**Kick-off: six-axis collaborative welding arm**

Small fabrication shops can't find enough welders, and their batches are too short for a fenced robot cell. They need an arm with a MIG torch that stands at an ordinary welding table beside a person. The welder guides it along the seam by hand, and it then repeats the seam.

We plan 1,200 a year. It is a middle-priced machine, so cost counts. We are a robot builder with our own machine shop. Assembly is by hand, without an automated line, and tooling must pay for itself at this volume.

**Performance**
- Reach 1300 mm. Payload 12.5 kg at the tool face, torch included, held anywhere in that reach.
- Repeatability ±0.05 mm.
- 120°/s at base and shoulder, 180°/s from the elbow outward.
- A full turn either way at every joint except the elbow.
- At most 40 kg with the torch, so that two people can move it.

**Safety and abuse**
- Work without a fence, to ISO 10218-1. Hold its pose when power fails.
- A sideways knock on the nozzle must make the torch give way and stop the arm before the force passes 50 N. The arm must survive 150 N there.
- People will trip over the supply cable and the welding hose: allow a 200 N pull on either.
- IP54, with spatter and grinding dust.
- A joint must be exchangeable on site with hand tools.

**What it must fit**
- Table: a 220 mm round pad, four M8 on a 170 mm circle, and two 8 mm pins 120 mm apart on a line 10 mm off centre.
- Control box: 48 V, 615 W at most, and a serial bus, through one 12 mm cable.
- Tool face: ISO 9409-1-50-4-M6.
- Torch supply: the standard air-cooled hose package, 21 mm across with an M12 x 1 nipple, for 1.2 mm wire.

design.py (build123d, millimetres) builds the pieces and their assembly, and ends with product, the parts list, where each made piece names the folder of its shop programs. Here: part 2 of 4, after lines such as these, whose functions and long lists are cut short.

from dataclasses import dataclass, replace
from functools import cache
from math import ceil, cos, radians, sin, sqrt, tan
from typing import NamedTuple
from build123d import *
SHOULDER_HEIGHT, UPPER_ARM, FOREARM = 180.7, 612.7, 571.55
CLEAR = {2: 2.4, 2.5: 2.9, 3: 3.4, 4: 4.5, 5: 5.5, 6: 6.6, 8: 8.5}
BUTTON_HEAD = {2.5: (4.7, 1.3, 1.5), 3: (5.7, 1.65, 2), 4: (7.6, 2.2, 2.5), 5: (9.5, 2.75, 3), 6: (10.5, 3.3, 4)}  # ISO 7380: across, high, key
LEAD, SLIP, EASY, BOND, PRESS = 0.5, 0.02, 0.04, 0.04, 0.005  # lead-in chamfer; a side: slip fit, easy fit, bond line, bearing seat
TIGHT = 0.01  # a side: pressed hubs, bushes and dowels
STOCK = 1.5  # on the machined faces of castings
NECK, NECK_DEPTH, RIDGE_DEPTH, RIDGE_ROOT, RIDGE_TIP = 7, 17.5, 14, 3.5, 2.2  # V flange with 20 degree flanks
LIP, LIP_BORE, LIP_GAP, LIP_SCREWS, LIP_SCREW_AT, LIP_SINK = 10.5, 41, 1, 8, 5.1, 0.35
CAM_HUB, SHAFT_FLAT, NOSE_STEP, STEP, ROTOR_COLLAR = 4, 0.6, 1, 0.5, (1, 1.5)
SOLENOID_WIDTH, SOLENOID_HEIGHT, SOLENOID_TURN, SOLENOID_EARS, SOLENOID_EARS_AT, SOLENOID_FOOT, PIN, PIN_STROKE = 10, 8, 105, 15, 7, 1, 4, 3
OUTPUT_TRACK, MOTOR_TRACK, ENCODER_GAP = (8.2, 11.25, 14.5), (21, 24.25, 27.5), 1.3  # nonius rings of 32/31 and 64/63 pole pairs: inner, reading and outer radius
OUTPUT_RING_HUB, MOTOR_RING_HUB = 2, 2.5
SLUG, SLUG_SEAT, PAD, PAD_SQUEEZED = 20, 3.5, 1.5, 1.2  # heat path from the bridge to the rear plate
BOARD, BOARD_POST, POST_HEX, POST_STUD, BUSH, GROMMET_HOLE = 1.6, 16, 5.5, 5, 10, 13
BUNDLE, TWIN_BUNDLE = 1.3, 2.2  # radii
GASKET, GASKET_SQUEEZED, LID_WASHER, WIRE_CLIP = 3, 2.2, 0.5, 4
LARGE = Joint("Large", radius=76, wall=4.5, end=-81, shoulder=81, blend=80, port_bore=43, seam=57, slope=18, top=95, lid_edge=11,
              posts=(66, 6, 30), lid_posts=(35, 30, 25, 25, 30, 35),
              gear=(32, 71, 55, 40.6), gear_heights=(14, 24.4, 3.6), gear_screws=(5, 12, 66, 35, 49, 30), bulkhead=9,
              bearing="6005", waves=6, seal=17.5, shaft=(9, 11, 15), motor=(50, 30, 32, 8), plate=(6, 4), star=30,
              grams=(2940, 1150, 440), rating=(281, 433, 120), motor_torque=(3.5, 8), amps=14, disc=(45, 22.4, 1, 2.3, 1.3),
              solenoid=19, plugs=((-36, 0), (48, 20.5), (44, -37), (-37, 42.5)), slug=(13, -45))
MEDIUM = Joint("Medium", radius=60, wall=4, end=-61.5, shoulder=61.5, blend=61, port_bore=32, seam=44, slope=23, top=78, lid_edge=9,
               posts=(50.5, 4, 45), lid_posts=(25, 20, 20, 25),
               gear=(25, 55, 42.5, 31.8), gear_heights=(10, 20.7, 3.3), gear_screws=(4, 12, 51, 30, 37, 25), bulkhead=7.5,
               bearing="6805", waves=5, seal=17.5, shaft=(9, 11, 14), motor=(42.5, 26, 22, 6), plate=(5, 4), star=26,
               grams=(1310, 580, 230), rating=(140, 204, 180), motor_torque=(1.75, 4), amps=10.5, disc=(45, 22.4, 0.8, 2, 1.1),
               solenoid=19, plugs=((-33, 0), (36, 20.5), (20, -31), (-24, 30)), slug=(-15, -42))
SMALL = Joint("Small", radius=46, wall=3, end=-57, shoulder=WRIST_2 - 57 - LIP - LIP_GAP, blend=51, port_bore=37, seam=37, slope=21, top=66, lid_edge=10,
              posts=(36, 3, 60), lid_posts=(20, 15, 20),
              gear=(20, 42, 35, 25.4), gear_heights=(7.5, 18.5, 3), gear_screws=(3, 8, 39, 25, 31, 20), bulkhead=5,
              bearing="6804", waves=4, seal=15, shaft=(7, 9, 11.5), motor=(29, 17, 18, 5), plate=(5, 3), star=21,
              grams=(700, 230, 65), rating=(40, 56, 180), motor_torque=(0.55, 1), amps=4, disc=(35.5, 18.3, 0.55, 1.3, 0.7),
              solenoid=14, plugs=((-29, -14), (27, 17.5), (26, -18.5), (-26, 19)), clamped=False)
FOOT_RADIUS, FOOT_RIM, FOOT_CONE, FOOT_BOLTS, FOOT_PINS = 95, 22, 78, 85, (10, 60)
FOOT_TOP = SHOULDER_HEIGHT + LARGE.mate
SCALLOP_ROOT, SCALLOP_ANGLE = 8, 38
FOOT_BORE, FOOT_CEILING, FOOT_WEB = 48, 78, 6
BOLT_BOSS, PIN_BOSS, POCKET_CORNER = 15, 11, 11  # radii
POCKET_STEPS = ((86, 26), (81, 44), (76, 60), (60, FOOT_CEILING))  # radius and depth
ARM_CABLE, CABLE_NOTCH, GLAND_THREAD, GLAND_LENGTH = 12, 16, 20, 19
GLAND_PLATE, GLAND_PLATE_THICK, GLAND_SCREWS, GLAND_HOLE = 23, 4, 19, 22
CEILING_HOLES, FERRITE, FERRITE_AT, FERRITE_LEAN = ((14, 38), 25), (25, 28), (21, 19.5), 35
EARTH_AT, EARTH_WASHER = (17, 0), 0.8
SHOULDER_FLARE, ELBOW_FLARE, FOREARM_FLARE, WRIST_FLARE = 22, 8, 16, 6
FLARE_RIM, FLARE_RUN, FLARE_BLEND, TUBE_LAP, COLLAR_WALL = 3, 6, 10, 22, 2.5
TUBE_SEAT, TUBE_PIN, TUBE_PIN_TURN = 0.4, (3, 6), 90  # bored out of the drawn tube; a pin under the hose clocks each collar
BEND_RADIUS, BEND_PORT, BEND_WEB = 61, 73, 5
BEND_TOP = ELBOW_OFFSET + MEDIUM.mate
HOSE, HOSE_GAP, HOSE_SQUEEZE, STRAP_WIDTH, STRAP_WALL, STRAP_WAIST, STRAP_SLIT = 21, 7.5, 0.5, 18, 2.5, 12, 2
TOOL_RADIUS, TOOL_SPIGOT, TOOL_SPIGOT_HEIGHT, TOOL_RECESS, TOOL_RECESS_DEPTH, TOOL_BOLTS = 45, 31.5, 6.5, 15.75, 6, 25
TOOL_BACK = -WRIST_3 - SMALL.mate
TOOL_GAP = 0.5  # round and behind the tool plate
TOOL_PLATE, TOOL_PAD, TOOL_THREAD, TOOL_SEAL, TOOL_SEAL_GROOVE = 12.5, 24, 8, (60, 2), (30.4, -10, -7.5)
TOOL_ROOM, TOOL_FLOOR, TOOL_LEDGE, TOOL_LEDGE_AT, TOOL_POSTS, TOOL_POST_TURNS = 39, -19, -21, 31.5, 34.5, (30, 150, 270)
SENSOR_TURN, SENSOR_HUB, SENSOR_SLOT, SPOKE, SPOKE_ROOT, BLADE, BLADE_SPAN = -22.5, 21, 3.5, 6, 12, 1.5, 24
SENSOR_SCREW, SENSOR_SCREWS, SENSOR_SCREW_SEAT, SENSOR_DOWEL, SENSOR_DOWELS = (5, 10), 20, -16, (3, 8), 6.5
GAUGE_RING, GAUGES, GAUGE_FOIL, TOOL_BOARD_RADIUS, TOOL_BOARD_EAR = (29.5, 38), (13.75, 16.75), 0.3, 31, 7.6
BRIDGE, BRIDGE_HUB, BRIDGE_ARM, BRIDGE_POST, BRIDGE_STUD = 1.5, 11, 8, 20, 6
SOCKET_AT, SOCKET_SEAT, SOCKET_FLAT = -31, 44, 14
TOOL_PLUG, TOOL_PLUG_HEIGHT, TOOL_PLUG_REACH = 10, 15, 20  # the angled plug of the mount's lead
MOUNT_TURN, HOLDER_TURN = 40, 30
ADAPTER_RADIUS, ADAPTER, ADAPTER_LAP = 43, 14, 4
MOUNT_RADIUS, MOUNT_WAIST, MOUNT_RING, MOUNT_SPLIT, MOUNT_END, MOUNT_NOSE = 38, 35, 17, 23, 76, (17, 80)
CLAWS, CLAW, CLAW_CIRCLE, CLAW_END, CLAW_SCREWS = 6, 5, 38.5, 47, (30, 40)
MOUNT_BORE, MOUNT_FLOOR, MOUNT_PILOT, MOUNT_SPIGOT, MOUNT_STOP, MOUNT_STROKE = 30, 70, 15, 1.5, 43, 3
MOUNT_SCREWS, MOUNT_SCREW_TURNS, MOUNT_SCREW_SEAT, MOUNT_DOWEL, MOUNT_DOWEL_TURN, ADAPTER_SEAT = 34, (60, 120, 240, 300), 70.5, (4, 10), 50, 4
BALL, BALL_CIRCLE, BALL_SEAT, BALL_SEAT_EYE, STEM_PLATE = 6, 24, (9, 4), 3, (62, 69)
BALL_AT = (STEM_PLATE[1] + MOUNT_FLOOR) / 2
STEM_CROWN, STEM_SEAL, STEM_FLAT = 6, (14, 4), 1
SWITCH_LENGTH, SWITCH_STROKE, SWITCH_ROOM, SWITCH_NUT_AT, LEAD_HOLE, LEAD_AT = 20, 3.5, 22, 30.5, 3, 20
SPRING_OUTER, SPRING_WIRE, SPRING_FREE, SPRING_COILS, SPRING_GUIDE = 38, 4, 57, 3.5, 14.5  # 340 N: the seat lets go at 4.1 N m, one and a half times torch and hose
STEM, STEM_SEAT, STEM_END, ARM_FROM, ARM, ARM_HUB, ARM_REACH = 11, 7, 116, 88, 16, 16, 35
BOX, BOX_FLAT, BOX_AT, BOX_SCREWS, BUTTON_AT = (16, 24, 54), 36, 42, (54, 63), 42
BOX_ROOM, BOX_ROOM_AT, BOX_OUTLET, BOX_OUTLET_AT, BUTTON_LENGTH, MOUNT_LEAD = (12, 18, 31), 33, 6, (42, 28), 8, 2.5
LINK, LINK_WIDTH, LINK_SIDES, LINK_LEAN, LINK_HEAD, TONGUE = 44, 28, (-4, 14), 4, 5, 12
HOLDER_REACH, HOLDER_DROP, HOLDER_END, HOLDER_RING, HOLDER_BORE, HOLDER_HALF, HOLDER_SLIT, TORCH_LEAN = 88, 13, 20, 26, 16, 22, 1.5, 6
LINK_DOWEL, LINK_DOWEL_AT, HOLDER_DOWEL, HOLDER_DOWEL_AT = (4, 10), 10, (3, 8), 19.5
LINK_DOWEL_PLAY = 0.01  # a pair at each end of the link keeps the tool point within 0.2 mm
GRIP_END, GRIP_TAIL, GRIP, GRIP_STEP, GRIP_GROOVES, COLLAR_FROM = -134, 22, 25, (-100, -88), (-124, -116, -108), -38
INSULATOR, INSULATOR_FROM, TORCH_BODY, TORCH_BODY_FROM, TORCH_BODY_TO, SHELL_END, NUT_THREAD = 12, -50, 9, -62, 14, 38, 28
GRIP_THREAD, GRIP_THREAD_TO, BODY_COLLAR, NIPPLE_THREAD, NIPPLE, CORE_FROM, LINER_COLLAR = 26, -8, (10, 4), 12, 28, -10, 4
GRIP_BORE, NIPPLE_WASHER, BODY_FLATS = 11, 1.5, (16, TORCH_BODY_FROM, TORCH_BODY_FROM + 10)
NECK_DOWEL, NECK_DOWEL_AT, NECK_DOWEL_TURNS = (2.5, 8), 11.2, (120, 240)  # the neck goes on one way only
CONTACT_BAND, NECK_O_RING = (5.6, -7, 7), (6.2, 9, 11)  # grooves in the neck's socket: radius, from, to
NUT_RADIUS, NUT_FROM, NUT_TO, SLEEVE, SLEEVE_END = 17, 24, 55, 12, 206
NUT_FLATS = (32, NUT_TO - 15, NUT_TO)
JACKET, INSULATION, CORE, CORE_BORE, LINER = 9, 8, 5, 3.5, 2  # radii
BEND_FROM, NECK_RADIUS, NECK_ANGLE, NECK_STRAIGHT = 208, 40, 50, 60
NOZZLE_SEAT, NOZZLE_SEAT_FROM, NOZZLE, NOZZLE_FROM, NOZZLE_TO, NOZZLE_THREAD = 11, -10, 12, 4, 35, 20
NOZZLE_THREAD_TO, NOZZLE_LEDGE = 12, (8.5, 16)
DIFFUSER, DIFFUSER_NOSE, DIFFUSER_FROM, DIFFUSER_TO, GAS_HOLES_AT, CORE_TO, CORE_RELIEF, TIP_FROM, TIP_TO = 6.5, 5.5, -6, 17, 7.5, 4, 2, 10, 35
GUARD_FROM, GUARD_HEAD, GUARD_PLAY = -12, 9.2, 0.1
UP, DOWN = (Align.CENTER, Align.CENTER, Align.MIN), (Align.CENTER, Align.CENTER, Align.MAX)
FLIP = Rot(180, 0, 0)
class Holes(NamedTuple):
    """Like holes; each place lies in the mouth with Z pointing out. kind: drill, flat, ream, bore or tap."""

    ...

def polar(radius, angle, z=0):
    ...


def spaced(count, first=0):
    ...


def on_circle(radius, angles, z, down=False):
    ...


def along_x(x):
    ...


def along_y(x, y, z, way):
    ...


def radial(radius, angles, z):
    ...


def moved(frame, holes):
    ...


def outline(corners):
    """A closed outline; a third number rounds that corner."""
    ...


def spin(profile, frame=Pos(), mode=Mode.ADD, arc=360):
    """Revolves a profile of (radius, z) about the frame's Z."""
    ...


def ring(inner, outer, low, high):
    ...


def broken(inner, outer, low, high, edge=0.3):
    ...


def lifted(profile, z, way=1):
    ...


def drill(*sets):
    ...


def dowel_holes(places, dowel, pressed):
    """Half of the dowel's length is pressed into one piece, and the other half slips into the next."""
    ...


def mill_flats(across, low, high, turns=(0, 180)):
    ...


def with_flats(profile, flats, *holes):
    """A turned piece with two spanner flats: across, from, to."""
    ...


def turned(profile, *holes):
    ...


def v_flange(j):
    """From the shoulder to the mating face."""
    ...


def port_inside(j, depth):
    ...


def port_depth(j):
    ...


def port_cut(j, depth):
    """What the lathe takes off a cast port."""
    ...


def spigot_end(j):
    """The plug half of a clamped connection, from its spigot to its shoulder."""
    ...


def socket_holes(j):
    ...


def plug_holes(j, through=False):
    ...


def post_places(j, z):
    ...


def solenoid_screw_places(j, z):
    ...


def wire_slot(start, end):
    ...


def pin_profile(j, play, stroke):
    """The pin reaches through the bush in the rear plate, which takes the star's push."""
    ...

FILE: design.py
def make_solenoid(j):
    with BuildPart() as solenoid:
        with Locations((j.solenoid / 2, 0, 0)):
            Box(j.solenoid, SOLENOID_WIDTH, SOLENOID_HEIGHT, align=UP)
        with Locations((SOLENOID_EARS_AT, 0, 0)):
            Box(6, SOLENOID_EARS + 5, SOLENOID_FOOT, align=UP)
        spin(pin_profile(j, 0.05, PIN_STROKE), Pos(0, 0, SOLENOID_HEIGHT / 2) * along_x(0), Mode.SUBTRACT)
        drill(Holes(solenoid_screw_places(j, SOLENOID_FOOT), CLEAR[2], SOLENOID_FOOT))
    return solenoid.part


def make_brake_pin(j):
    with BuildPart() as pin:
        spin(pin_profile(j, 0, 0), Pos(0, 0, SOLENOID_HEIGHT / 2) * along_x(0))
    return pin.part


def make_motor_encoder(j):
    """The hub is of ferritic steel, which grows less than the shaft: the loosest fit holds 1 N m cold, and more when warm."""
    bore, (inner, _, outer), low, web = j.shaft[1] - STEP, MOTOR_TRACK, j.shaft_end - MOTOR_RING_HUB, j.shaft_end - 1.5
    return turned([(bore, low), (bore + 3, low), (bore + 3, web), (outer, web), (outer, j.encoder), (inner, j.encoder), (inner, j.shaft_end), (bore, j.shaft_end)])


def make_output_encoder(j):
    """Its rim is undercut for a puller."""
    bore, (inner, _, outer), low, hub = j.tube - STEP, OUTPUT_TRACK, j.output_ring, j.output_ring + OUTPUT_RING_HUB
    return turned([(bore, low), (outer - 2, low), (outer - 2, low + 1), (outer, low + 1), (outer, j.encoder), (inner, j.encoder), (inner, hub), (bore, hub)])


def heat_slug_profile():
    bore, head, rim, top = CLEAR[3] / 2, 3, SLUG / 2, BOARD_POST - PAD_SQUEEZED
    return [(bore, 0), (rim - 0.3, 0), (rim, 0.3), (rim, top - 0.3), (rim - 0.3, top), (head, top), (head, SLUG_SEAT), (bore, SLUG_SEAT)]


@cache
def make_heat_slug():
    return turned(heat_slug_profile())


@cache
def make_gap_pad():
    return turned(ring(0, SLUG / 2, 0, PAD))


def board_outline(j):
    with BuildSketch() as board:
        Circle(j.inside - 1.2)
        add(outline(wire_slot(j.motor[0] - 1, j.radius)), mode=Mode.SUBTRACT)
        with Locations(polar(j.inside - 2, SOLENOID_TURN + 20)):
            Circle(5, mode=Mode.SUBTRACT)
        Circle(GROMMET_HOLE / 2, mode=Mode.SUBTRACT)
    return board.sketch


def make_drive_board(j):
    with BuildPart() as board:
        extrude(board_outline(j), BOARD)
        drill(Holes(post_places(j, BOARD), 3.2, BOARD))
    return board.part


@cache
def make_grommet(bundle):
    """Slit; it grips the wires, so that their twist stays away from the plug."""
    hole = GROMMET_HOLE / 2
    return turned([(bundle + 1, -1), (hole + 1, -1), (hole + 1, 0), (hole, 0), (hole, BOARD), (hole + 1, BOARD), (hole + 1, BOARD + 1), (bundle + 1, BOARD + 1), (bundle, BOARD), (bundle, 0)])


def wire_clip_place(j):
    return Pos(j.motor[0] + j.wall + WIRE_CLIP, 0, j.sleeve - 3)


def make_wire_clip(j):
    """Stuck to the motor sleeve, where the wires turn into the side port"""
    bundle = TWIN_BUNDLE if j.clamped else BUNDLE
    with BuildPart() as clip:
        with BuildSketch():
            Circle(bundle + 1)
            with Locations((-WIRE_CLIP, 0)):
                Rectangle(2, 12)
                Rectangle(2 * (WIRE_CLIP - bundle), 3)
            with Locations((-wire_clip_place(j).position.X, 0)):
                Circle(j.motor[0] + j.wall, mode=Mode.SUBTRACT)
            Circle(bundle, mode=Mode.SUBTRACT)
            Rectangle(1, 5, align=(Align.CENTER, Align.MIN), mode=Mode.SUBTRACT)
        extrude(amount=3, both=True)
    return clip.part


# ================================================================ foot
def foot_profile():
    floor, gland = FOOT_CEILING + FOOT_WEB, GLAND_HOLE / 2
    return [(gland, FOOT_CEILING), (FOOT_BORE, FOOT_CEILING), (FOOT_BORE, 0), (FOOT_RADIUS - 1, 0), (FOOT_RADIUS, 1), (FOOT_RADIUS, FOOT_RIM, 6),
            (LARGE.radius, FOOT_CONE, 20), (LARGE.radius, FOOT_TOP - NECK), *lifted(v_flange(LARGE) + port_inside(LARGE, FOOT_TOP - floor), FOOT_TOP), (gland, floor)]


def scallop():
    tip, out = FOOT_BOLTS - SCALLOP_ROOT / sin(radians(SCALLOP_ANGLE)), FOOT_RADIUS + 12
    half = (out - tip) * tan(radians(SCALLOP_ANGLE))
    return [(tip, 0, SCALLOP_ROOT), (out, -half), (out, half)]


def foot_pin_place(side):
    """X points away from the axis."""
    at = FOOT_PINS[0], side * FOOT_PINS[1], 0
    return Location(Plane(at, x_dir=at))


def foot_pocket(radius):
    """It leaves a boss round each bolt and a rib for each locating pin."""
    with BuildSketch() as pocket:
        Circle(radius)
        with PolarLocations(FOOT_BOLTS, 4, 45):
            Circle(BOLT_BOSS, mode=Mode.SUBTRACT)
        with Locations(*[foot_pin_place(side) * Pos(FOOT_RADIUS / 2, 0) for side in (1, -1)]):
            SlotCenterToCenter(FOOT_RADIUS, 2 * PIN_BOSS, mode=Mode.SUBTRACT)
        fillet([corner for corner in pocket.vertices() if abs(Vector(corner).length - radius) < 0.01 and abs(corner.Y) > 0.01], POCKET_CORNER)
    return pocket.sketch


def pin_slot():
    with BuildSketch() as slot, Locations(FOOT_PINS):
        SlotCenterToCenter(2, 8, rotation=90)
    return slot.sketch


def gland_screw_places(z):
    return on_circle(GLAND_SCREWS, (120, 300), z, True)


def foot_holes():
    bolts, (rows, half) = on_circle(FOOT_BOLTS, spaced(4, 45), FOOT_RIM), CEILING_HOLES
    return [Holes(on_circle(FOOT_BOLTS, spaced(4, 45), 0, True), CLEAR[8], FOOT_RIM), Holes(bolts, 14, 8, "flat", False),
            Holes([foot_pin_place(-1) * FLIP], 8, 10, "ream", False), Holes(gland_screw_places(FOOT_CEILING), 4, FOOT_WEB, "tap"),
            Holes([Pos(x, y, FOOT_CEILING) * FLIP for x in rows for y in (half, -half)], 3, 3, "tap", False),
            Holes([Pos(*EARTH_AT, FOOT_CEILING + FOOT_WEB)], 4, FOOT_WEB, "tap"), moved(Pos(0, 0, FOOT_TOP), socket_holes(LARGE))]


def make_foot():
    with BuildPart() as foot:
        spin(foot_profile())
        for angle in spaced(4, 45):
            extrude(Pos(0, 0, FOOT_RIM) * Rot(0, 0, angle) * outline(scallop()), FOOT_TOP, mode=Mode.SUBTRACT)
        for radius, depth in POCKET_STEPS:
            extrude(foot_pocket(radius), depth, mode=Mode.SUBTRACT)
        extrude(pin_slot(), 10, mode=Mode.SUBTRACT)
        with Locations((FOOT_RADIUS, 0, 0)):
            Box(30, CABLE_NOTCH, CABLE_NOTCH, align=UP, mode=Mode.SUBTRACT)
        drill(*foot_holes())
    return foot.part


def gland_plate_profile():
    bore = GLAND_THREAD / 2
    return [(bore, 0), (bore, -GLAND_PLATE_THICK), (GLAND_PLATE - LEAD, -GLAND_PLATE_THICK), (GLAND_PLATE, LEAD - GLAND_PLATE_THICK), (GLAND_PLATE, 0)]


def gland_plate_holes():
    return Holes(gland_screw_places(-GLAND_PLATE_THICK), CLEAR[4], GLAND_PLATE_THICK)


def make_gland_plate():
    return turned(gland_plate_profile(), gland_plate_holes())


def make_ferrite():
    """In a case with two hinges and two catches."""
    bore, rim, half = ARM_CABLE / 2, FERRITE[0] / 2, FERRITE[1] / 2
    with BuildPart() as ferrite:
        spin([(bore + 2.5, -half), (rim, -half, 2), (rim, half, 2), (bore + 2.5, half), (bore, 2), (bore, -2)])
        with Locations((0, 0, half / 2), (0, 0, -half / 2)), GridLocations(0, 2 * rim, 1, 2):
            Box(6, 3, half / 2)
    return ferrite.part


def make_gland():
    with BuildPart() as gland:
        spin([(0, -FOOT_WEB), (GLAND_THREAD / 2, -FOOT_WEB), (GLAND_THREAD / 2, GLAND_LENGTH, 3), (0, GLAND_LENGTH)])
        for low, high in ((0, 4), (8, 7)):
            with BuildSketch(Plane.XY.offset(low)):
                RegularPolygon(12, 6, major_radius=False)
            extrude(amount=high)
        Cylinder(ARM_CABLE / 2, 3 * GLAND_LENGTH, mode=Mode.SUBTRACT)
    return gland.part


def make_cable_bush():
    with BuildPart() as bush:
        Box(CABLE_NOTCH, CABLE_NOTCH + 0.2, 8)
        Cylinder(ARM_CABLE / 2, 8, mode=Mode.SUBTRACT)
    return bush.part


def make_arm_plug():
    """M23 plug: end cap, barrel with spanner flats, fluted coupling nut. The cable leaves at the origin."""
    with BuildPart() as plug:
        spin([(0, 0), (13, 0, 3), (13, 45), (14, 45), (14, 67), (13, 68), (11, 68), (11, 62), (0, 62)])
        for seam in (11, 44):
            spin(ring(12.4, 14, seam, seam + 1), mode=Mode.SUBTRACT)
        mill_flats(24, 36, 44, spaced(4))
        with Locations((0, 0, 56)), PolarLocations(14.5, 12):
            Cylinder(1.3, 16, mode=Mode.SUBTRACT)
        drill(Holes(on_circle(6, spaced(6), 62), 2, 8))
    return plug.part


# ================================================================ tubes, their flared collars and the elbow bend
def collar_length(j, flare):
    return (NECK if j.clamped else LIP + LIP_GAP) + FLARE_RIM + flare + FLARE_RUN


def collar_profile(j, tube, flare):
    """Bonded into the tube's end."""
    length, lap, bore = collar_length(j, flare), tube[1] + TUBE_SEAT - 2 * BOND, tube[1] - COLLAR_WALL
    shoulder, tip = length - FLARE_RUN - flare - FLARE_RIM, length + TUBE_LAP
    if j.clamped:
        eye, plug = j.port_bore - COLLAR_WALL, spigot_end(j)
    else:
        eye, plug = LIP_BORE - 7, [(LIP_BORE - LEAD, 0), (LIP_BORE - SLIP, LEAD), (LIP_BORE - SLIP, shoulder)]
    return [(eye, plug[0][1]), *plug, (j.radius, shoulder), (j.radius, shoulder + FLARE_RIM, 3), (tube[0], length - FLARE_RUN, FLARE_BLEND), (tube[0], length), (lap, length),
            (lap, tip - 1), (lap - LEAD, tip), (bore, tip), (bore, shoulder + 8), (eye, shoulder + 2)]


def collar_pin_hole(j, tube, flare, turn):
    return Holes(radial(tube[1] + 1, [turn], collar_length(j, flare) + TUBE_LAP / 2), TUBE_PIN[0] - 2 * TIGHT, COLLAR_WALL + 2, "ream")


def make_collar(j, tube, flare, turn=TUBE_PIN_TURN):
    return turned(collar_profile(j, tube, flare), plug_holes(j, through=True), collar_pin_hole(j, tube, flare, turn))


UPPER_FROM, FOREARM_FROM = LARGE.port + collar_length(LARGE, SHOULDER_FLARE), BEND_PORT + collar_length(MEDIUM, FOREARM_FLARE)
UPPER_LENGTH = UPPER_ARM - MEDIUM.port - collar_length(MEDIUM, ELBOW_FLARE) - UPPER_FROM
FOREARM_LENGTH = FOREARM - SMALL.port - collar_length(SMALL, WRIST_FLARE) - FOREARM_FROM


def tube_mouth(tube):
    seat = tube[1] + TUBE_SEAT
    return [(seat + LEAD, 0), (seat, LEAD), (seat, TUBE_LAP + 1), (tube[1], TUBE_LAP + 2)]


def tube_pin_holes(tube, length):
    """Both are reamed in one jig, which makes the axes at the tube's ends parallel."""
    return Holes([radial(tube[0], [TUBE_PIN_TURN], z)[0] for z in (TUBE_LAP / 2, length - TUBE_LAP / 2)], TUBE_PIN[0] + SLIP, tube[0] - tube[1] + 1, "ream")


def make_tube(tube, length):
    mouth = tube_mouth(tube)
    return turned([(tube[0], 0), (tube[0], length), *lifted(mouth, length, -1), *mouth[::-1]], tube_pin_holes(tube, length))


BEND_ENDS = (Pos(0, 0, BEND_TOP), along_x(BEND_PORT))


def bend_body(radius):
    with BuildPart() as body:
        with BuildSketch(Plane.XY.offset(BEND_RADIUS)):
            Circle(radius)
        revolve(axis=Axis((BEND_RADIUS, 0, BEND_RADIUS), (0, -1, 0)), revolution_arc=90)
        spin(ring(0, radius, BEND_RADIUS, BEND_TOP + 10))
        spin(ring(0, radius, BEND_RADIUS, BEND_PORT + 10), along_x(0))
    return body.part


def bend_room():
    with BuildPart() as room:
        add(bend_body(MEDIUM.inside))
        for end in BEND_ENDS:
            split(bisect_by=Plane(end).offset(-NECK - BEND_WEB - 0.5), keep=Keep.BOTTOM)
        for end in BEND_ENDS:
            spin(ring(0, MEDIUM.port_bore - STOCK, -NECK - BEND_WEB - 2, 25), end)
    return room.part


def bend_holes():
    return [moved(end, socket_holes(MEDIUM)) for end in BEND_ENDS]


def make_elbow_bend():
    with BuildPart() as bend:
        add(bend_body(MEDIUM.radius))
        add(bend_room(), mode=Mode.SUBTRACT)
        for end in BEND_ENDS:
            spin(port_cut(MEDIUM, port_depth(MEDIUM)), end, Mode.SUBTRACT)
        drill(*bend_holes())
    return bend.part


def hose_offset(tube):
    return tube[0] + HOSE_GAP + HOSE / 2


def strap_outline(tube):
    """One closed band round tube and hose; the screw draws its waist shut."""
    with BuildSketch() as strap:
        Circle(tube[0] + STRAP_WALL)
        with Locations((hose_offset(tube), 0)):
            Circle(HOSE / 2 + STRAP_WALL)
        with Locations((tube[0] + HOSE_GAP / 2, 0)):
            Rectangle(HOSE_GAP + 4, STRAP_WAIST)
        Circle(tube[0] - 0.05, mode=Mode.SUBTRACT)
        with Locations((hose_offset(tube), 0)):
            Circle((HOSE - HOSE_SQUEEZE) / 2, mode=Mode.SUBTRACT)
            Rectangle(HOSE, STRAP_SLIT, align=(Align.MAX, Align.CENTER), mode=Mode.SUBTRACT)
    return strap.sketch


def strap_holes(tube):
    places = [along_y(tube[0] + HOSE_GAP / 2, side * (STRAP_WAIST / 2 + 15), STRAP_WIDTH / 2, side) for side in (1, -1)]
    return [Holes(places, 6.6, 15.5, "flat", False), Holes(places[:1], CLEAR[3], STRAP_WAIST + 15)]


def make_strap(tube):
    with BuildPart() as strap:
        extrude(strap_outline(tube), STRAP_WIDTH)
        drill(*strap_holes(tube))
    return strap.part


# ================================================================ sensor flange
def tool_flange_profile():
    face, mouth = -TOOL_SPIGOT_HEIGHT, TOOL_SPIGOT + TOOL_GAP
    return [(0, TOOL_LEDGE), (TOOL_ROOM, TOOL_LEDGE), (TOOL_ROOM, TOOL_BACK), *lifted(port_inside(SMALL, 0)[2::-1], TOOL_BACK, -1), (TOOL_RADIUS, TOOL_BACK - LIP),
            (TOOL_RADIUS, face - 2), (TOOL_RADIUS - 2, face), (mouth + 0.3, face), (mouth, face - 0.8), (mouth, -TOOL_PLATE), (0, -TOOL_PLATE)]


def tool_post_places(z):
    return on_circle(TOOL_POSTS, TOOL_POST_TURNS, z, True)


def ear_places(z, radius=TOOL_POSTS):
    """The same posts, as tool board and wire bridge lie: face to the wrist."""
    return [Rot(0, 0, -turn) * Pos(radius, 0, z) for turn in TOOL_POST_TURNS]


def sensor_screw_places(z):
    return on_circle(SENSOR_SCREWS, spaced(4, SENSOR_TURN + 45), z, True)


def sensor_dowel_places(down=False):
    return on_circle(SENSOR_DOWELS, spaced(2, SENSOR_TURN + 45), -TOOL_PLATE, down)


def between_ledges(radius, ledge):
    with BuildSketch() as room:
        Circle(radius)
        with PolarLocations(ledge + radius / 2, len(TOOL_POST_TURNS), TOOL_POST_TURNS[0]):
            Rectangle(radius, 2 * radius, mode=Mode.SUBTRACT)
        fillet([corner for corner in room.vertices() if abs(corner.Y) > 0.01], 7)
    return room.sketch


def sensor_slots():
    """They leave a square hub on four spokes. Each spoke ends on a thin blade, which gives along the spoke, so that side forces bend the other two."""
    side, edge, root, half = (SPOKE + SENSOR_SLOT) / 2, SENSOR_HUB + SENSOR_SLOT / 2, SPOKE_ROOT + SENSOR_SLOT / 2, SENSOR_SLOT / 2
    near, far, inner, outer = side - half, side + half, edge - half, edge + half
    with BuildSketch() as quarter:
        add(outline([(root, near), (outer, near, half), (outer, outer, 7 + SENSOR_SLOT), (near, outer, half), (near, root),
                     (far, root), (far, inner, 1), (inner, inner, 7), (inner, far, 1), (root, far)]))
        with Locations((root, side), (side, root)):
            Circle(half)
        with Locations((outer + BLADE + half, 0)):
            SlotOverall(BLADE_SPAN, SENSOR_SLOT, rotation=90)
    with BuildSketch() as slots, PolarLocations(0, 4, SENSOR_TURN):
        add(quarter.sketch)
    return slots.sketch


def socket_flat():
    with BuildSketch(Plane.YZ.offset(SOCKET_SEAT)) as flat, Locations((0, SOCKET_AT)):
        RectangleRounded(TOOL_RADIUS, SOCKET_FLAT, 4.5)
    return flat.sketch


def tool_flange_holes():
    floor, size = -TOOL_PLATE - TOOL_FLOOR, SENSOR_SCREW[0]
    return [Holes(sensor_screw_places(TOOL_FLOOR), CLEAR[size], floor), Holes(sensor_screw_places(TOOL_FLOOR), BUTTON_HEAD[size][0] + 0.5, SENSOR_SCREW_SEAT - TOOL_FLOOR, "flat", False),
            Holes(sensor_dowel_places(), SENSOR_DOWEL[0] + SLIP, floor, "ream"), Holes(tool_post_places(TOOL_LEDGE), 3, BRIDGE_STUD, "tap", False),
            moved(Pos(0, 0, TOOL_BACK) * FLIP, socket_holes(SMALL)), Holes(radial(SOCKET_SEAT, [0], SOCKET_AT), 8, 6, "tap", pitch=1)]


def make_tool_flange():
    """Its floor is the force sensor's flexure. Under the gauges 100 N give 90 microstrain sideways and 70 along the axis, and 10 N m give 530 in tilt and 335 in twist.
    The spokes can be no thinner, for a crash of 68 N m puts 420 MPa into their roots"""
    with BuildPart() as flange:
        spin(tool_flange_profile())
        extrude(Pos(0, 0, TOOL_LEDGE) * between_ledges(TOOL_ROOM - LEAD, TOOL_LEDGE_AT), TOOL_FLOOR - TOOL_LEDGE, mode=Mode.SUBTRACT)
        extrude(sensor_slots(), TOOL_FLOOR, mode=Mode.SUBTRACT)
        extrude(socket_flat(), TOOL_RADIUS, mode=Mode.SUBTRACT)
        drill(*tool_flange_holes())
    return flange.part


def tool_plate_profile():
    rim, back, (root, low, high) = TOOL_SPIGOT - SLIP, TOOL_GAP - TOOL_PLATE, TOOL_SEAL_GROOVE
    return [(0, -TOOL_PLATE), (TOOL_PAD, -TOOL_PLATE), (TOOL_PAD, back), (rim - LEAD, back), (rim, back + LEAD), (rim, low), (root, low), (root, high), (rim, high),
            (rim, -LEAD), (TOOL_SPIGOT - LEAD, 0), (TOOL_RECESS + LEAD, 0), (TOOL_RECESS, -LEAD), (TOOL_RECESS, -TOOL_RECESS_DEPTH), (0, -TOOL_RECESS_DEPTH)]


def spoke_reliefs():
    """Two grooves keep the plate clear of the spokes; it bears on the hub's four corners."""
    with BuildSketch(Plane.XY.offset(-TOOL_PLATE)) as groove:
        SlotCenterToCenter(2 * TOOL_PAD, SPOKE + 2 * SENSOR_SLOT)
    return [Rot(0, 0, SENSOR_TURN + turn) * groove.sketch for turn in (0, 90)]


def tool_plate_holes():
    return [Holes(on_circle(TOOL_BOLTS, spaced(4, 45), 0), 6, TOOL_THREAD, "tap", False, sink=7), Holes(on_circle(TOOL_BOLTS, [0], 0), 6.01, 7, "ream", False, sink=7),
            Holes(sensor_screw_places(-TOOL_PLATE), SENSOR_SCREW[0], TOOL_THREAD, "tap", False), dowel_holes(sensor_dowel_places(True), SENSOR_DOWEL, True)]


def make_tool_plate():
    with BuildPart() as plate:
        spin(tool_plate_profile())
        for groove in spoke_reliefs():
            extrude(groove, TOOL_GAP, mode=Mode.SUBTRACT)
        drill(*tool_plate_holes())
    return plate.part


def make_force_sensor_ring():
    """A foil ring with the converter, on the fixed rim. Four tongues carry silicon gauges to the back and both flanks of each spoke, in bridges that cancel its warming."""
    (bore, rim), (start, end), depth = GAUGE_RING, GAUGES, -TOOL_PLATE - TOOL_FLOOR - LEAD
    with BuildPart() as foil:
        with BuildSketch():
            add(between_ledges(rim, TOOL_LEDGE_AT - LEAD))
            Circle(bore, mode=Mode.SUBTRACT)
            with PolarLocations(start, 4, SENSOR_TURN):
                Rectangle(bore + 1 - start, SPOKE / 2, align=(Align.MIN, Align.CENTER))
                Rectangle(end - start, SPOKE + 2 * GAUGE_FOIL, align=(Align.MIN, Align.CENTER))
        extrude(amount=-GAUGE_FOIL)
        with BuildSketch(), PolarLocations((start + end) / 2, 4, SENSOR_TURN), GridLocations(0, SPOKE + GAUGE_FOIL, 1, 2):
            Rectangle(end - start, GAUGE_FOIL)
        extrude(amount=depth)
    return foil.part


def tool_board_outline():
    """Its ears lie on the flange's ledges, so that neither its heat nor the wires' twist reaches the sensor's hub."""
    with BuildSketch() as board:
        Circle(TOOL_BOARD_RADIUS)
        with Locations(*ear_places(0, TOOL_POSTS / 2)):
            SlotCenterToCenter(TOOL_POSTS, TOOL_BOARD_EAR)
        fillet([corner for corner in board.vertices() if abs(Vector(corner).length - TOOL_BOARD_RADIUS) < 0.01 and abs(corner.Y) > 0.01], 1)
    return board.sketch


def make_tool_board():
    with BuildPart() as board:
        extrude(tool_board_outline(), BOARD)
        drill(Holes(ear_places(BOARD), 3.2, BOARD))
    return board.part


def bridge_outline():
    with BuildSketch() as bridge:
        Circle(BRIDGE_HUB)
        with Locations(*ear_places(0, TOOL_POSTS / 2)):
            SlotCenterToCenter(TOOL_POSTS, BRIDGE_ARM)
        fillet([corner for corner in bridge.vertices() if abs(Vector(corner).length - BRIDGE_HUB) < 0.01 and abs(corner.Y) > 0.01], 2)
        with Locations(*ear_places(0)):
            Circle(CLEAR[3] / 2, mode=Mode.SUBTRACT)
        Circle(GROMMET_HOLE / 2, mode=Mode.SUBTRACT)
    return bridge.sketch


def make_wire_bridge():
    """Carries the grommet that grips the wires over the tool board's plug"""
    with BuildPart() as bridge:
        extrude(bridge_outline(), BRIDGE)
    return bridge.part


def make_tool_plug():
    """Angled M8 plug, IEC 61076-2-104; its nut begins at the origin and the lead leaves along X."""
    rim = TOOL_PLUG / 2
    with BuildPart() as plug:
        spin([(4, 0), (rim + LEAD, 0), (rim + LEAD, 7), (rim, 7), (rim, TOOL_PLUG_HEIGHT + rim + 1, 1), (0, TOOL_PLUG_HEIGHT + rim + 1), (0, 5), (4, 5)])
        spin([(0, 0), (rim - LEAD, 0), (rim - LEAD, TOOL_PLUG_REACH - 8), (3, TOOL_PLUG_REACH), (0, TOOL_PLUG_REACH)], Pos(0, 0, TOOL_PLUG_HEIGHT) * along_x(0))
    return plug.part


def make_tool_socket():
    """M8 panel socket, eight pins, IEC 61076-2-104."""
    return turned([(0, -7), (4, -7), (4, 0), (5.5, 0), (5.5, 2), (4, 2), (4, 7), (3, 7), (3, 5), (0, 5)], Holes(on_circle(1.9, spaced(7), 5) + [Pos(0, 0, 5)], 0.7, 3))


# ================================================================ collision mount
def adapter_profile():
    rim, floor = ADAPTER_RADIUS, ADAPTER - MOUNT_SPIGOT - LEAD
    return [(0, 0), (TOOL_SPIGOT + SLIP, 0), (TOOL_SPIGOT + SLIP, LEAD - ADAPTER_LAP), (TOOL_SPIGOT + LEAD, -ADAPTER_LAP), (rim - 1, -ADAPTER_LAP), (rim, 1 - ADAPTER_LAP),
            (rim, ADAPTER - 2), (rim - 2, ADAPTER), (MOUNT_PILOT + LEAD, ADAPTER), (MOUNT_PILOT, ADAPTER - LEAD), (MOUNT_PILOT, floor), (0, floor)]


def mount_screw_places(z):
    return on_circle(MOUNT_SCREWS, MOUNT_SCREW_TURNS, z)


def mount_dowel_place(down=False):
    return on_circle(TOOL_BOLTS, [MOUNT_DOWEL_TURN], ADAPTER, down)


def adapter_holes():
    """The robot's screws end 5 mm under the mount, and the mount's own holes are blind."""
    bolts, mount = on_circle(TOOL_BOLTS, spaced(4, 45), ADAPTER), Rot(0, 0, MOUNT_TURN)
    return [Holes(bolts, CLEAR[6], ADAPTER), Holes(bolts, 12.5, ADAPTER - ADAPTER_SEAT, "flat", False), Holes(on_circle(TOOL_BOLTS, [0], 0, True), 5.98, 6.5, "ream", False),
            moved(mount, Holes(mount_screw_places(ADAPTER), 4, 9.6, "tap", False)), moved(mount, dowel_holes(mount_dowel_place(), MOUNT_DOWEL, False))]


def make_adapter():
    return turned(adapter_profile(), *adapter_holes())


def mount_base_profile():
    pilot, back = MOUNT_PILOT - EASY, ADAPTER - MOUNT_SPIGOT
    return [(0, back), (pilot - LEAD, back), (pilot, back + LEAD), (pilot, ADAPTER), (MOUNT_WAIST, ADAPTER), (MOUNT_WAIST, MOUNT_RING),
            (MOUNT_RADIUS, MOUNT_RING), (MOUNT_RADIUS, CLAW_END), (0, CLAW_END)]


def claw_places(z):
    return on_circle(CLAW_CIRCLE, spaced(CLAWS, 30), z)


def claw_screw_places(radius):
    return [place for z in CLAW_SCREWS for place in radial(radius, spaced(CLAWS, 30), z)]


def mount_base_holes():
    back = ADAPTER - MOUNT_SPIGOT
    return [dowel_holes(mount_dowel_place(True), MOUNT_DOWEL, True), Holes(radial(BOX_FLAT, [0], LEAD_AT), LEAD_HOLE, BOX_FLAT - SWITCH_ROOM / 2 + 1),
            Holes([Pos(0, 0, MOUNT_STOP)], 8, MOUNT_STOP - SWITCH_NUT_AT, "tap", pitch=1), Holes([Pos(0, 0, back) * FLIP], SWITCH_ROOM, SWITCH_NUT_AT - back, "flat", False),
            Holes(claw_screw_places(MOUNT_RADIUS), CLEAR[2.5], 5), Holes(claw_screw_places(MOUNT_RADIUS + 0.5), 5, 2, "flat", False),
            Holes(on_circle(MOUNT_RADIUS + 1.5, [180], MOUNT_SPLIT), 8, MOUNT_SPLIT - MOUNT_RING, "flat")]


def mount_slots():
    """The mount's screws pass between the claws."""
    with BuildSketch() as slots, Locations(*[Rot(0, 0, turn) * Pos(MOUNT_SCREWS + 4, 0) for turn in MOUNT_SCREW_TURNS]):
        SlotCenterToCenter(6, 7)
    return slots.sketch


def make_mount_base():
    with BuildPart() as base:
        spin(ring(0, MOUNT_RADIUS + 5, 0, MOUNT_SPLIT))
        spin(ring(0, SPRING_GUIDE, MOUNT_SPLIT, MOUNT_STOP))
        with Locations(*claw_places(MOUNT_SPLIT)):
            Cylinder(CLAW - 0.05, CLAW_END - MOUNT_SPLIT, align=UP)
        spin(mount_base_profile(), mode=Mode.INTERSECT)
        extrude(mount_slots(), MOUNT_SPLIT, mode=Mode.SUBTRACT)
        split(bisect_by=Plane.YZ.offset(BOX_FLAT), keep=Keep.BOTTOM)
        drill(*mount_base_holes())
    return base.part

def mount_housing_profile():
    nose, tip = MOUNT_NOSE
    return [(MOUNT_BORE, MOUNT_FLOOR), (MOUNT_BORE, MOUNT_SPLIT + 1), (MOUNT_BORE + 1, MOUNT_SPLIT), (MOUNT_RADIUS, MOUNT_SPLIT), (MOUNT_RADIUS, MOUNT_END - 7, 6),
            (MOUNT_RADIUS - 8, MOUNT_END, 6), (nose, MOUNT_END), (nose, tip, 1), (STEM + 2, tip), (STEM + 2, MOUNT_FLOOR + STEM_SEAL[1]),
            (STEM_SEAL[0], MOUNT_FLOOR + STEM_SEAL[1]), (STEM_SEAL[0], MOUNT_FLOOR)]


def box_screw_places(x):
    return [Pos(0, 0, z) * along_x(x) for z in BOX_SCREWS]


def ball_places(z, down=False):
    return on_circle(BALL_CIRCLE, spaced(3), z, down)


def mount_housing_holes():
    groove = CLAW_CIRCLE - CLAW
    return [Holes(ball_places(MOUNT_FLOOR, True), BALL_SEAT[0] + 0.1, BALL_SEAT[1], "flat", False), Holes(claw_screw_places(groove + 0.5), 2.5, groove - MOUNT_BORE + 1, "tap"),
            Holes(box_screw_places(BOX_FLAT), 3, BOX_FLAT - MOUNT_BORE + 0.5, "tap"), Holes(mount_screw_places(MOUNT_END), 9, MOUNT_END - MOUNT_SCREW_SEAT, "flat", False),
            Holes(on_circle(MOUNT_SCREWS, MOUNT_SCREW_TURNS, MOUNT_SPLIT, True), CLEAR[4], MOUNT_SCREW_SEAT - MOUNT_SPLIT)]


def make_mount_housing():
    with BuildPart() as housing:
        spin(mount_housing_profile())
        with Locations(*claw_places(MOUNT_SPLIT)):
            Cylinder(CLAW, CLAW_END - MOUNT_SPLIT + 0.5, align=UP, mode=Mode.SUBTRACT)
        split(bisect_by=Plane.YZ.offset(BOX_FLAT), keep=Keep.BOTTOM)
        drill(*mount_housing_holes())
    return housing.part


def plunger_profile(play, stroke):
    pin, core = 1.5 + play, 2.5 + play
    return [(0, -7 - stroke), (core, -7 - stroke), (core, -4), (pin, -4), (pin, SWITCH_STROKE, 1), (0, SWITCH_STROKE)]


def make_collision_switch():
    with BuildPart() as switch:
        spin(ring(0, 4, -SWITCH_LENGTH, 0))
        mill_flats(7, -SWITCH_LENGTH, 3 - SWITCH_LENGTH)
        spin(plunger_profile(0.05, SWITCH_STROKE), mode=Mode.SUBTRACT)
    return switch.part


def make_switch_plunger():
    return turned(plunger_profile(0, 0))


def make_stem_seal():
    """Its thin lip gives way when the stem tips."""
    lip, rim, wide = STEM - 0.3, STEM_SEAL[0] + 0.1, STEM_SEAL[1]
    return turned([(rim - 1.7, 0), (rim, 0), (rim, wide - LEAD), (rim - LEAD, wide), (rim - 1, wide), (rim - 1, 0.8), (lip + 0.6, wide), (lip, wide - 0.4)])


def make_mount_spring():
    return turned(ring(SPRING_OUTER / 2 - SPRING_WIRE, SPRING_OUTER / 2, 0, STEM_PLATE[0] - MOUNT_SPLIT))


def make_ball():
    with BuildPart() as ball:
        Sphere(BALL / 2)
    return ball.part


def ball_seat_profile(stock=0):
    """A 90 degree cone of 60 HRC. The ball bears on a ring, with 380 MPa from the spring and 1500 in a crash; the aluminium behind sees 35 MPa."""
    rim, back, eye, mouth = BALL_SEAT[0] / 2 + stock, -BALL_SEAT[1], BALL_SEAT_EYE / 2, BALL / sqrt(2) - (MOUNT_FLOOR - BALL_AT) - stock
    return [(eye, back), (rim - 0.3, back), (rim, back + 0.3), (rim, 0), (mouth, 0), (eye, eye - mouth)]


@cache
def make_ball_seat():
    return turned(ball_seat_profile())


def stem_profile():
    """The plate's rim is part of a sphere, so it tips in its bore without jamming."""
    (back, front), rim, nut = STEM_PLATE, MOUNT_BORE - 0.1, ARM_FROM + ARM - 3
    flank = (front - back) / 2 - rim * tan(radians(STEM_CROWN / 2)) - 0.1
    edge = rim - flank * tan(radians(STEM_CROWN))
    return [(0, MOUNT_STOP + MOUNT_STROKE), (SPRING_GUIDE - 1.5, MOUNT_STOP + MOUNT_STROKE), (SPRING_GUIDE, back - SPRING_WIRE), (SPRING_GUIDE, back), (edge, back),
            (rim, back + flank, rim), (rim, front - flank, rim), (edge, front), (STEM, front, 1), (STEM, ARM_FROM - LEAD), (STEM - LEAD, ARM_FROM), (STEM_SEAT - SLIP, ARM_FROM), (STEM_SEAT - SLIP, nut - LEAD),
            (STEM_SEAT - LEAD, nut), (5, nut), (5, STEM_END - 1), (4, STEM_END), (0, STEM_END)]


def stem_holes():
    return Holes(ball_places(STEM_PLATE[1]), BALL_SEAT[0] - 2 * TIGHT, BALL_SEAT[1], "bore", False)


def stem_flat():
    """The set screw bears on it."""
    return 2 * (STEM_SEAT - STEM_FLAT), ARM_FROM + ARM / 4, ARM_FROM + ARM, [180 + HOLDER_TURN - MOUNT_TURN]


def make_stem():
    return with_flats(stem_profile(), stem_flat(), stem_holes())


def box_outline():
    with BuildSketch(Plane.YZ.offset(BOX_FLAT)) as box, Locations((0, BOX_AT)):
        RectangleRounded(*BOX[1:], 4)
    return box.sketch


def box_room():
    with BuildSketch(Plane.YZ.offset(BOX_FLAT)) as room, Locations((0, BOX_ROOM_AT)):
        RectangleRounded(*BOX_ROOM[1:], 3.5)
    return room.sketch


def box_outlet():
    return along_y(BOX_OUTLET_AT[0], -BOX[1] / 2, BOX_OUTLET_AT[1], -1)


def box_holes():
    face = BOX_FLAT + BOX[0]
    return [Holes(box_screw_places(face), CLEAR[3], BOX[0]), Holes(box_screw_places(face), 6, 5, "flat", False),
            Holes(radial(face, [0], BUTTON_AT), 8, BOX[0] - BOX_ROOM[0], "tap", pitch=1), Holes([box_outlet()], BOX_OUTLET, (BOX[1] - BOX_ROOM[1]) / 2)]


def make_button_box():
    with BuildPart() as box:
        extrude(box_outline(), BOX[0])
        chamfer(box.faces().sort_by(Axis.X)[-1].edges(), 1.5)
        extrude(box_room(), BOX_ROOM[0], mode=Mode.SUBTRACT)
        drill(*box_holes())
    return box.part


def make_box_grommet():
    bore, hole, wall = MOUNT_LEAD / 2, BOX_OUTLET / 2, (BOX_ROOM[1] - BOX[1]) / 2
    return turned([(bore, wall - 1), (hole + 1, wall - 1), (hole + 1, wall), (hole, wall), (hole, 0), (hole + 1, 0), (hole, 2), (bore, 2)])


def make_button():
    return turned([(0, -BUTTON_LENGTH), (4, -BUTTON_LENGTH), (4, 0), (4.8, 0), (4.5, 1), (2.8, 1), (2.8, 1.8, 0.5), (0, 1.8)])


# ================================================================ torch holder
def stem_arm_outline():
    near, far, end = LINK_SIDES[1], LINK_SIDES[1] + TONGUE, ARM_REACH + LINK_WIDTH / 2
    with BuildSketch() as arm:
        Circle(ARM_HUB)
        add(outline([(0, 0), (ARM_HUB, 0), (ARM_HUB, near, 3.2), (end, near), (end, far, 3), (ARM_HUB, far, 10), (-4, ARM_HUB - 0.6)]))
    return arm.sketch


def link_dowel_holes(x, z, lean):
    """On both sides of the screw at (x, z), in the face that the link lies on."""
    places = [Pos(x, 0, z) * Rot(0, lean, 0) * along_y(side * LINK_DOWEL_AT, LINK_SIDES[1], 0, -1) for side in (-1, 1)]
    return dowel_holes(places, LINK_DOWEL, False)._replace(d=LINK_DOWEL[0] + LINK_DOWEL_PLAY)


def stem_arm_holes():
    return [Holes([Pos(0, 0, ARM)], 2 * STEM_SEAT, ARM, "ream"), Holes([along_y(ARM_REACH, LINK_SIDES[1] + TONGUE, ARM / 2, 1)], 8, TONGUE, "tap"),
            Holes(radial(ARM_HUB + 0.5, [180], ARM / 2), 5, ARM_HUB - STEM_SEAT + 1.5, "tap"), link_dowel_holes(ARM_REACH, ARM / 2, LINK_LEAN)]


def make_stem_arm():
    with BuildPart() as arm:
        extrude(stem_arm_outline(), ARM)
        drill(*stem_arm_holes())
    return arm.part


def link_outline():
    with BuildSketch() as link, Locations((0, LINK / 2)):
        SlotCenterToCenter(LINK, LINK_WIDTH, rotation=90)
    return link.sketch


def link_holes():
    thick = LINK_SIDES[1] - LINK_SIDES[0]
    return [Holes([Pos(0, 0, thick)], CLEAR[8], thick), Holes([Pos(0, 0, thick)], 14, LINK_HEAD, "flat", False), Holes([Pos(0, LINK, thick)], 8, thick, "tap"),
            dowel_holes([Pos(side * LINK_DOWEL_AT, y) * FLIP for y in (0, LINK) for side in (-1, 1)], LINK_DOWEL, True)]


def make_link():
    with BuildPart() as link:
        extrude(link_outline(), LINK_SIDES[1] - LINK_SIDES[0])
        drill(*link_holes())
    return link.part


def holder_plan():
    with BuildSketch() as plan:
        Circle(HOLDER_RING)
        add(outline(ring(-HOLDER_REACH - HOLDER_END - 1, 0, LINK_SIDES[1], HOLDER_RING)))
        fillet(plan.vertices().sort_by_distance((-HOLDER_RING, LINK_SIDES[1], 0))[0], 8)
    return plan.sketch


def holder_side():
    end, ring_side = -HOLDER_REACH - HOLDER_END, -HOLDER_RING - 8
    return [(end, -HOLDER_DROP - HOLDER_END - 2, HOLDER_END - 2), (ring_side, -HOLDER_HALF), (HOLDER_RING + 1, -HOLDER_HALF), (HOLDER_RING + 1, HOLDER_HALF),
            (-HOLDER_BORE, HOLDER_HALF), (end, HOLDER_END - HOLDER_DROP - 3, HOLDER_END - 2)]


def holder_holes():
    pivot, x = [along_y(-HOLDER_REACH, HOLDER_RING, -HOLDER_DROP, 1)], HOLDER_BORE + 4.5
    pinch = lambda y: [along_y(x, y, z, 1) for z in (-HOLDER_HALF / 2, HOLDER_HALF / 2)]
    return [Holes(pivot, CLEAR[8], HOLDER_RING - LINK_SIDES[1]), Holes(pivot, 14, LINK_HEAD, "flat", False), Holes(pinch(5), CLEAR[4], 4.25, "flat"), Holes(pinch(0), 4, 10, "tap", False),
            link_dowel_holes(-HOLDER_REACH, -HOLDER_DROP, LINK_LEAN + TORCH_LEAN),
            dowel_holes(on_circle(HOLDER_DOWEL_AT, [180], -HOLDER_HALF, True), HOLDER_DOWEL, False)]


def pinch_pockets():
    with BuildSketch(Plane.XZ.offset(-5)) as pockets, Locations((HOLDER_BORE + 8.5, 0)), GridLocations(0, HOLDER_HALF, 1, 2):
        SlotCenterToCenter(8, 7.4)
    return pockets.sketch


def make_holder():
    with BuildPart() as holder:
        extrude(holder_plan(), 2 * HOLDER_HALF, both=True)
        extrude(Plane.XZ * outline(holder_side()), 2 * HOLDER_RING, both=True, mode=Mode.INTERSECT)
        Cylinder(HOLDER_BORE, 3 * HOLDER_HALF, mode=Mode.SUBTRACT)
        with Locations((HOLDER_RING, 0, 0)):
            Box(HOLDER_RING, HOLDER_SLIT, 3 * HOLDER_HALF, mode=Mode.SUBTRACT)
        extrude(pinch_pockets(), -HOLDER_RING, mode=Mode.SUBTRACT)
        drill(*holder_holes())
    return holder.part


# ================================================================ torch
def shell_profile():
    seat, thread, socket = HOLDER_BORE - SLIP, NUT_THREAD / 2, GRIP_THREAD / 2
    return [(socket - 0.75, TORCH_BODY_TO + 2), (socket - 0.75, GRIP_THREAD_TO + 2), (socket, GRIP_THREAD_TO + 2), (socket, COLLAR_FROM),
            (GRIP - 1, COLLAR_FROM), (GRIP, COLLAR_FROM + 1), (GRIP, -HOLDER_HALF - 4),
            (GRIP - 3, -HOLDER_HALF), (seat, -HOLDER_HALF), (seat, HOLDER_HALF - 1), (thread, HOLDER_HALF), (thread, SHELL_END - 0.7), (thread - 0.7, SHELL_END),
            (JACKET + 0.1, SHELL_END), (JACKET + 0.1, TORCH_BODY_TO + 2)]


def grip_profile():
    """Slid back along the hose, it bares the flats of body and nipple."""
    thread, socket = GRIP_THREAD / 2, INSULATOR_FROM - 3
    grooves = [corner for z in GRIP_GROOVES for corner in ((GRIP_TAIL, z - 1), (GRIP_TAIL - 1, z - 1), (GRIP_TAIL - 1, z + 1), (GRIP_TAIL, z + 1))]
    return [(GRIP_BORE, GRIP_END + 2), (GRIP_BORE + 2, GRIP_END), (GRIP_TAIL, GRIP_END, 4), *grooves, (GRIP_TAIL, GRIP_STEP[0]), (GRIP, GRIP_STEP[1], 10),
            (GRIP, COLLAR_FROM), (thread, COLLAR_FROM), (thread, socket), (thread - 0.75, socket), (thread - 0.75, socket - 3), (GRIP_BORE, socket - 3)]


def body_insulator_profile():
    """Heat-proof laminate carries the live body; the grip doesn't touch it."""
    thread, bore, recess, ledge, end = GRIP_THREAD / 2, TORCH_BODY - 1.5 * TIGHT, BODY_COLLAR[0] + 0.25, TORCH_BODY_TO - BODY_COLLAR[1], TORCH_BODY_TO + 2
    return [(bore, INSULATOR_FROM), (INSULATOR, INSULATOR_FROM), (thread, INSULATOR_FROM + 1), (thread, GRIP_THREAD_TO - 1), (INSULATOR, GRIP_THREAD_TO),
            (INSULATOR, end - 1), (INSULATOR - LEAD, end), (recess, end), (recess, ledge), (bore, ledge)]


def torch_body_profile():
    """Knurled into its insulator, with a collar against the hose's pull."""
    socket, thread, floor, (collar, wide) = CORE + EASY, NIPPLE_THREAD / 2, CORE_FROM - LINER_COLLAR - LEAD, BODY_COLLAR
    grooves = [corner for root, low, high in (NECK_O_RING, CONTACT_BAND) for corner in ((socket, high), (root, high), (root, low), (socket, low))]
    tapped = [(CORE_BORE, 16), (thread - 0.5, 16), (thread - 0.5, 14), (thread, 14), (thread, 0), (TORCH_BODY - 1, 0), (TORCH_BODY, 2)]
    return [*lifted(tapped, TORCH_BODY_FROM), (TORCH_BODY, TORCH_BODY_TO - wide), (collar, TORCH_BODY_TO - wide), (collar, TORCH_BODY_TO),
            (socket + LEAD, TORCH_BODY_TO), (socket, TORCH_BODY_TO - LEAD), *grooves, (socket, floor), (CORE_BORE, floor)]


def make_hose_nipple():
    with BuildPart() as nipple:
        with BuildSketch():
            RegularPolygon(8.5, 6, major_radius=False)
        extrude(amount=-6)
        spin([(0, -NIPPLE), (7, -NIPPLE), (7, 0), (NIPPLE_THREAD / 2, 0), (NIPPLE_THREAD / 2, NIPPLE_THREAD), (0, NIPPLE_THREAD)])
        Cylinder(CORE_BORE, 3 * NIPPLE, mode=Mode.SUBTRACT)
    return nipple.part


def make_contact_band():
    """Its louvres carry the welding current from body to neck; drawn a tenth into the core that they press on."""
    root, low, high = CONTACT_BAND
    with BuildPart() as band:
        spin([(root - 0.2, low), (root, low), (root, high), (root - 0.2, high), (CORE - 0.1, 1), (CORE - 0.1, -1)])
        with PolarLocations(CORE, 12):
            Box(3, 0.6, high - low - 3, mode=Mode.SUBTRACT)
    return band.part


def make_o_ring(bore, cord):
    with BuildPart() as seal:
        Torus((bore + cord) / 2, cord / 2)
    return seal.part


def neck_nut_profile():
    thread, eye, ledge = NUT_THREAD / 2, SLEEVE + 0.1, SHELL_END + 6
    return [(thread - 0.5, ledge), (thread - 0.5, SHELL_END + 2), (thread, SHELL_END + 2), (thread, NUT_FROM), (NUT_RADIUS + 2, NUT_FROM), (NUT_RADIUS + 2, NUT_FROM + 2),
            (NUT_RADIUS, NUT_FROM + 2), (NUT_RADIUS, NUT_TO - 5), (eye + 1.5, NUT_TO), (eye, NUT_TO), (eye, ledge)]


def sleeve_profile():
    bore, collar = JACKET + 0.1, NUT_THREAD / 2 - 0.7
    return [(bore, SHELL_END), (collar, SHELL_END), (collar, SHELL_END + 6), (SLEEVE, SHELL_END + 6), (SLEEVE, SLEEVE_END - 4), (bore + 0.9, SLEEVE_END), (bore, SLEEVE_END)]


NECK_TUBES = {"jacket": (JACKET, INSULATION, TORCH_BODY_TO + 6, -2), "insulation": (INSULATION, CORE, TORCH_BODY_TO + 1, GUARD_FROM), "core": (CORE, CORE_BORE, CORE_FROM, CORE_TO),
              "liner": (LINER, 0.8, CORE_FROM, TIP_FROM - 0.5)}  # radii, start, end beyond the straight
NECK_END = Pos(-NECK_RADIUS, 0, BEND_FROM) * Rot(0, -NECK_ANGLE, 0) * Pos(NECK_RADIUS, 0, NECK_STRAIGHT)


def make_neck_tube(kind):
    outer, inner, start, beyond = NECK_TUBES[kind]
    with BuildPart() as tube:
        with BuildSketch(Plane.XY.offset(BEND_FROM)):
            Circle(outer)
            Circle(inner, mode=Mode.SUBTRACT)
        revolve(axis=Axis((-NECK_RADIUS, 0, BEND_FROM), (0, -1, 0)), revolution_arc=NECK_ANGLE)
        spin(ring(inner, outer, start, BEND_FROM))
        spin(ring(inner, outer, -NECK_STRAIGHT, beyond), NECK_END)
        if kind == "core":  # lead-ins for O-ring, contact band and diffuser
            chamfer([end.outer_wire().edge() for end in tube.faces().filter_by(GeomType.PLANE)], LEAD)
        if kind == "liner":
            spin(broken(inner, CORE - 0.1, start - LINER_COLLAR, start))
            drill(Holes(on_circle(CORE_BORE - 0.7, spaced(6), start), 1.2, LINER_COLLAR), Holes([Pos(0, 0, start - LINER_COLLAR) * FLIP], 2 * inner, 1, sink=2 * outer))
    return tube.part


def nozzle_seat_profile():
    """The nozzle screws down on its shoulder and gives its heat through it to the jacket."""
    thread, relief = NOZZLE_THREAD / 2, NOZZLE_FROM + 2
    return [(INSULATION, -2), (JACKET + 0.05, -2), (JACKET + 0.05, NOZZLE_SEAT_FROM), (NOZZLE_SEAT - 1, NOZZLE_SEAT_FROM), (NOZZLE_SEAT, NOZZLE_SEAT_FROM + 2), (NOZZLE_SEAT, NOZZLE_FROM),
            (thread - 0.7, NOZZLE_FROM), (thread - 0.7, relief), (thread, relief), (thread, NOZZLE_THREAD_TO - 0.7), (thread - 0.7, NOZZLE_THREAD_TO), (INSULATION, NOZZLE_THREAD_TO)]


def nozzle_insulator_profile():
    """A ceramic sleeve between the live diffuser and the seat. It goes on over the tightened diffuser and bears no load; the nozzle's ledge keeps it in."""
    bore, rim, end = DIFFUSER + GUARD_PLAY, INSULATION - GUARD_PLAY, NOZZLE_LEDGE[1] - GUARD_PLAY
    return [(bore, GUARD_FROM), (rim - LEAD, GUARD_FROM), (rim, GUARD_FROM + LEAD), (rim, NOZZLE_THREAD_TO), (GUARD_HEAD, NOZZLE_THREAD_TO), (GUARD_HEAD, end),
            (bore + 1, end), (bore, NOZZLE_THREAD_TO)]


def nozzle_profile():
    thread, tapped = NOZZLE_THREAD / 2, NOZZLE_THREAD_TO + 1
    return [NOZZLE_LEDGE, (thread - 0.5, NOZZLE_LEDGE[1]), (thread - 0.5, tapped), (thread, tapped), (thread, NOZZLE_FROM), (NOZZLE - LEAD, NOZZLE_FROM), (NOZZLE, NOZZLE_FROM + LEAD),
            (NOZZLE, NOZZLE_TO - 14, 20), (NOZZLE - 2.5, NOZZLE_TO), (NOZZLE - 4.5, NOZZLE_TO)]


def diffuser_profile():
    """Screws on the core, M10 x 1, until its floor seats on the core's end face: 4 N m press these 25 mm2 with 80 MPa, and the welding current crosses there."""
    rim, nose, tapped, relief, chamber = DIFFUSER, DIFFUSER_NOSE, CORE_TO - CORE_RELIEF, CORE + 0.15, GAS_HOLES_AT + 1.5
    return [(3, chamber), (CORE_BORE, chamber), (CORE_BORE, CORE_TO), (relief, CORE_TO), (relief, tapped), (CORE, tapped), (CORE, DIFFUSER_FROM), (rim - 0.3, DIFFUSER_FROM),
            (rim, DIFFUSER_FROM + 0.3), (rim, CORE_TO + 1), (nose, CORE_TO + 2), (nose, DIFFUSER_TO - LEAD), (nose - LEAD, DIFFUSER_TO), (3, DIFFUSER_TO)]


def diffuser_holes():
    return Holes(radial(DIFFUSER_NOSE + 0.5, spaced(4, 45), GAS_HOLES_AT), 2, 3)


def contact_tip_profile():
    """M6 x 25 contact tip for 1.2 mm wire."""
    return [(0.7, TIP_FROM + 1.1), (1.8, TIP_FROM), (2.3, TIP_FROM), (3, TIP_FROM + 0.7), (3, DIFFUSER_TO - 1), (2.3, DIFFUSER_TO - 1), (2.3, DIFFUSER_TO),
            (4, DIFFUSER_TO), (4, TIP_TO - 6), (2.2, TIP_TO), (0.7, TIP_TO)]


def neck_dowel_holes(in_shell):
    return dowel_holes(on_circle(NECK_DOWEL_AT, NECK_DOWEL_TURNS, SHELL_END, not in_shell), NECK_DOWEL, in_shell)


def shell_dowel_hole():
    return dowel_holes(on_circle(HOLDER_DOWEL_AT, [180], -HOLDER_HALF), HOLDER_DOWEL, True)


def make_torch_shell():
    return turned(shell_profile(), neck_dowel_holes(True), shell_dowel_hole())


def make_body_insulator():
    return turned(body_insulator_profile())


def make_torch_grip():
    return turned(grip_profile())


def make_torch_body():
    return with_flats(torch_body_profile(), BODY_FLATS)


def make_neck_nut():
    return with_flats(neck_nut_profile(), NUT_FLATS)


def make_neck_sleeve():
    return turned(sleeve_profile(), neck_dowel_holes(False))


def make_nozzle_seat():
    return turned(nozzle_seat_profile())


def make_nozzle_insulator():
    return turned(nozzle_insulator_profile())
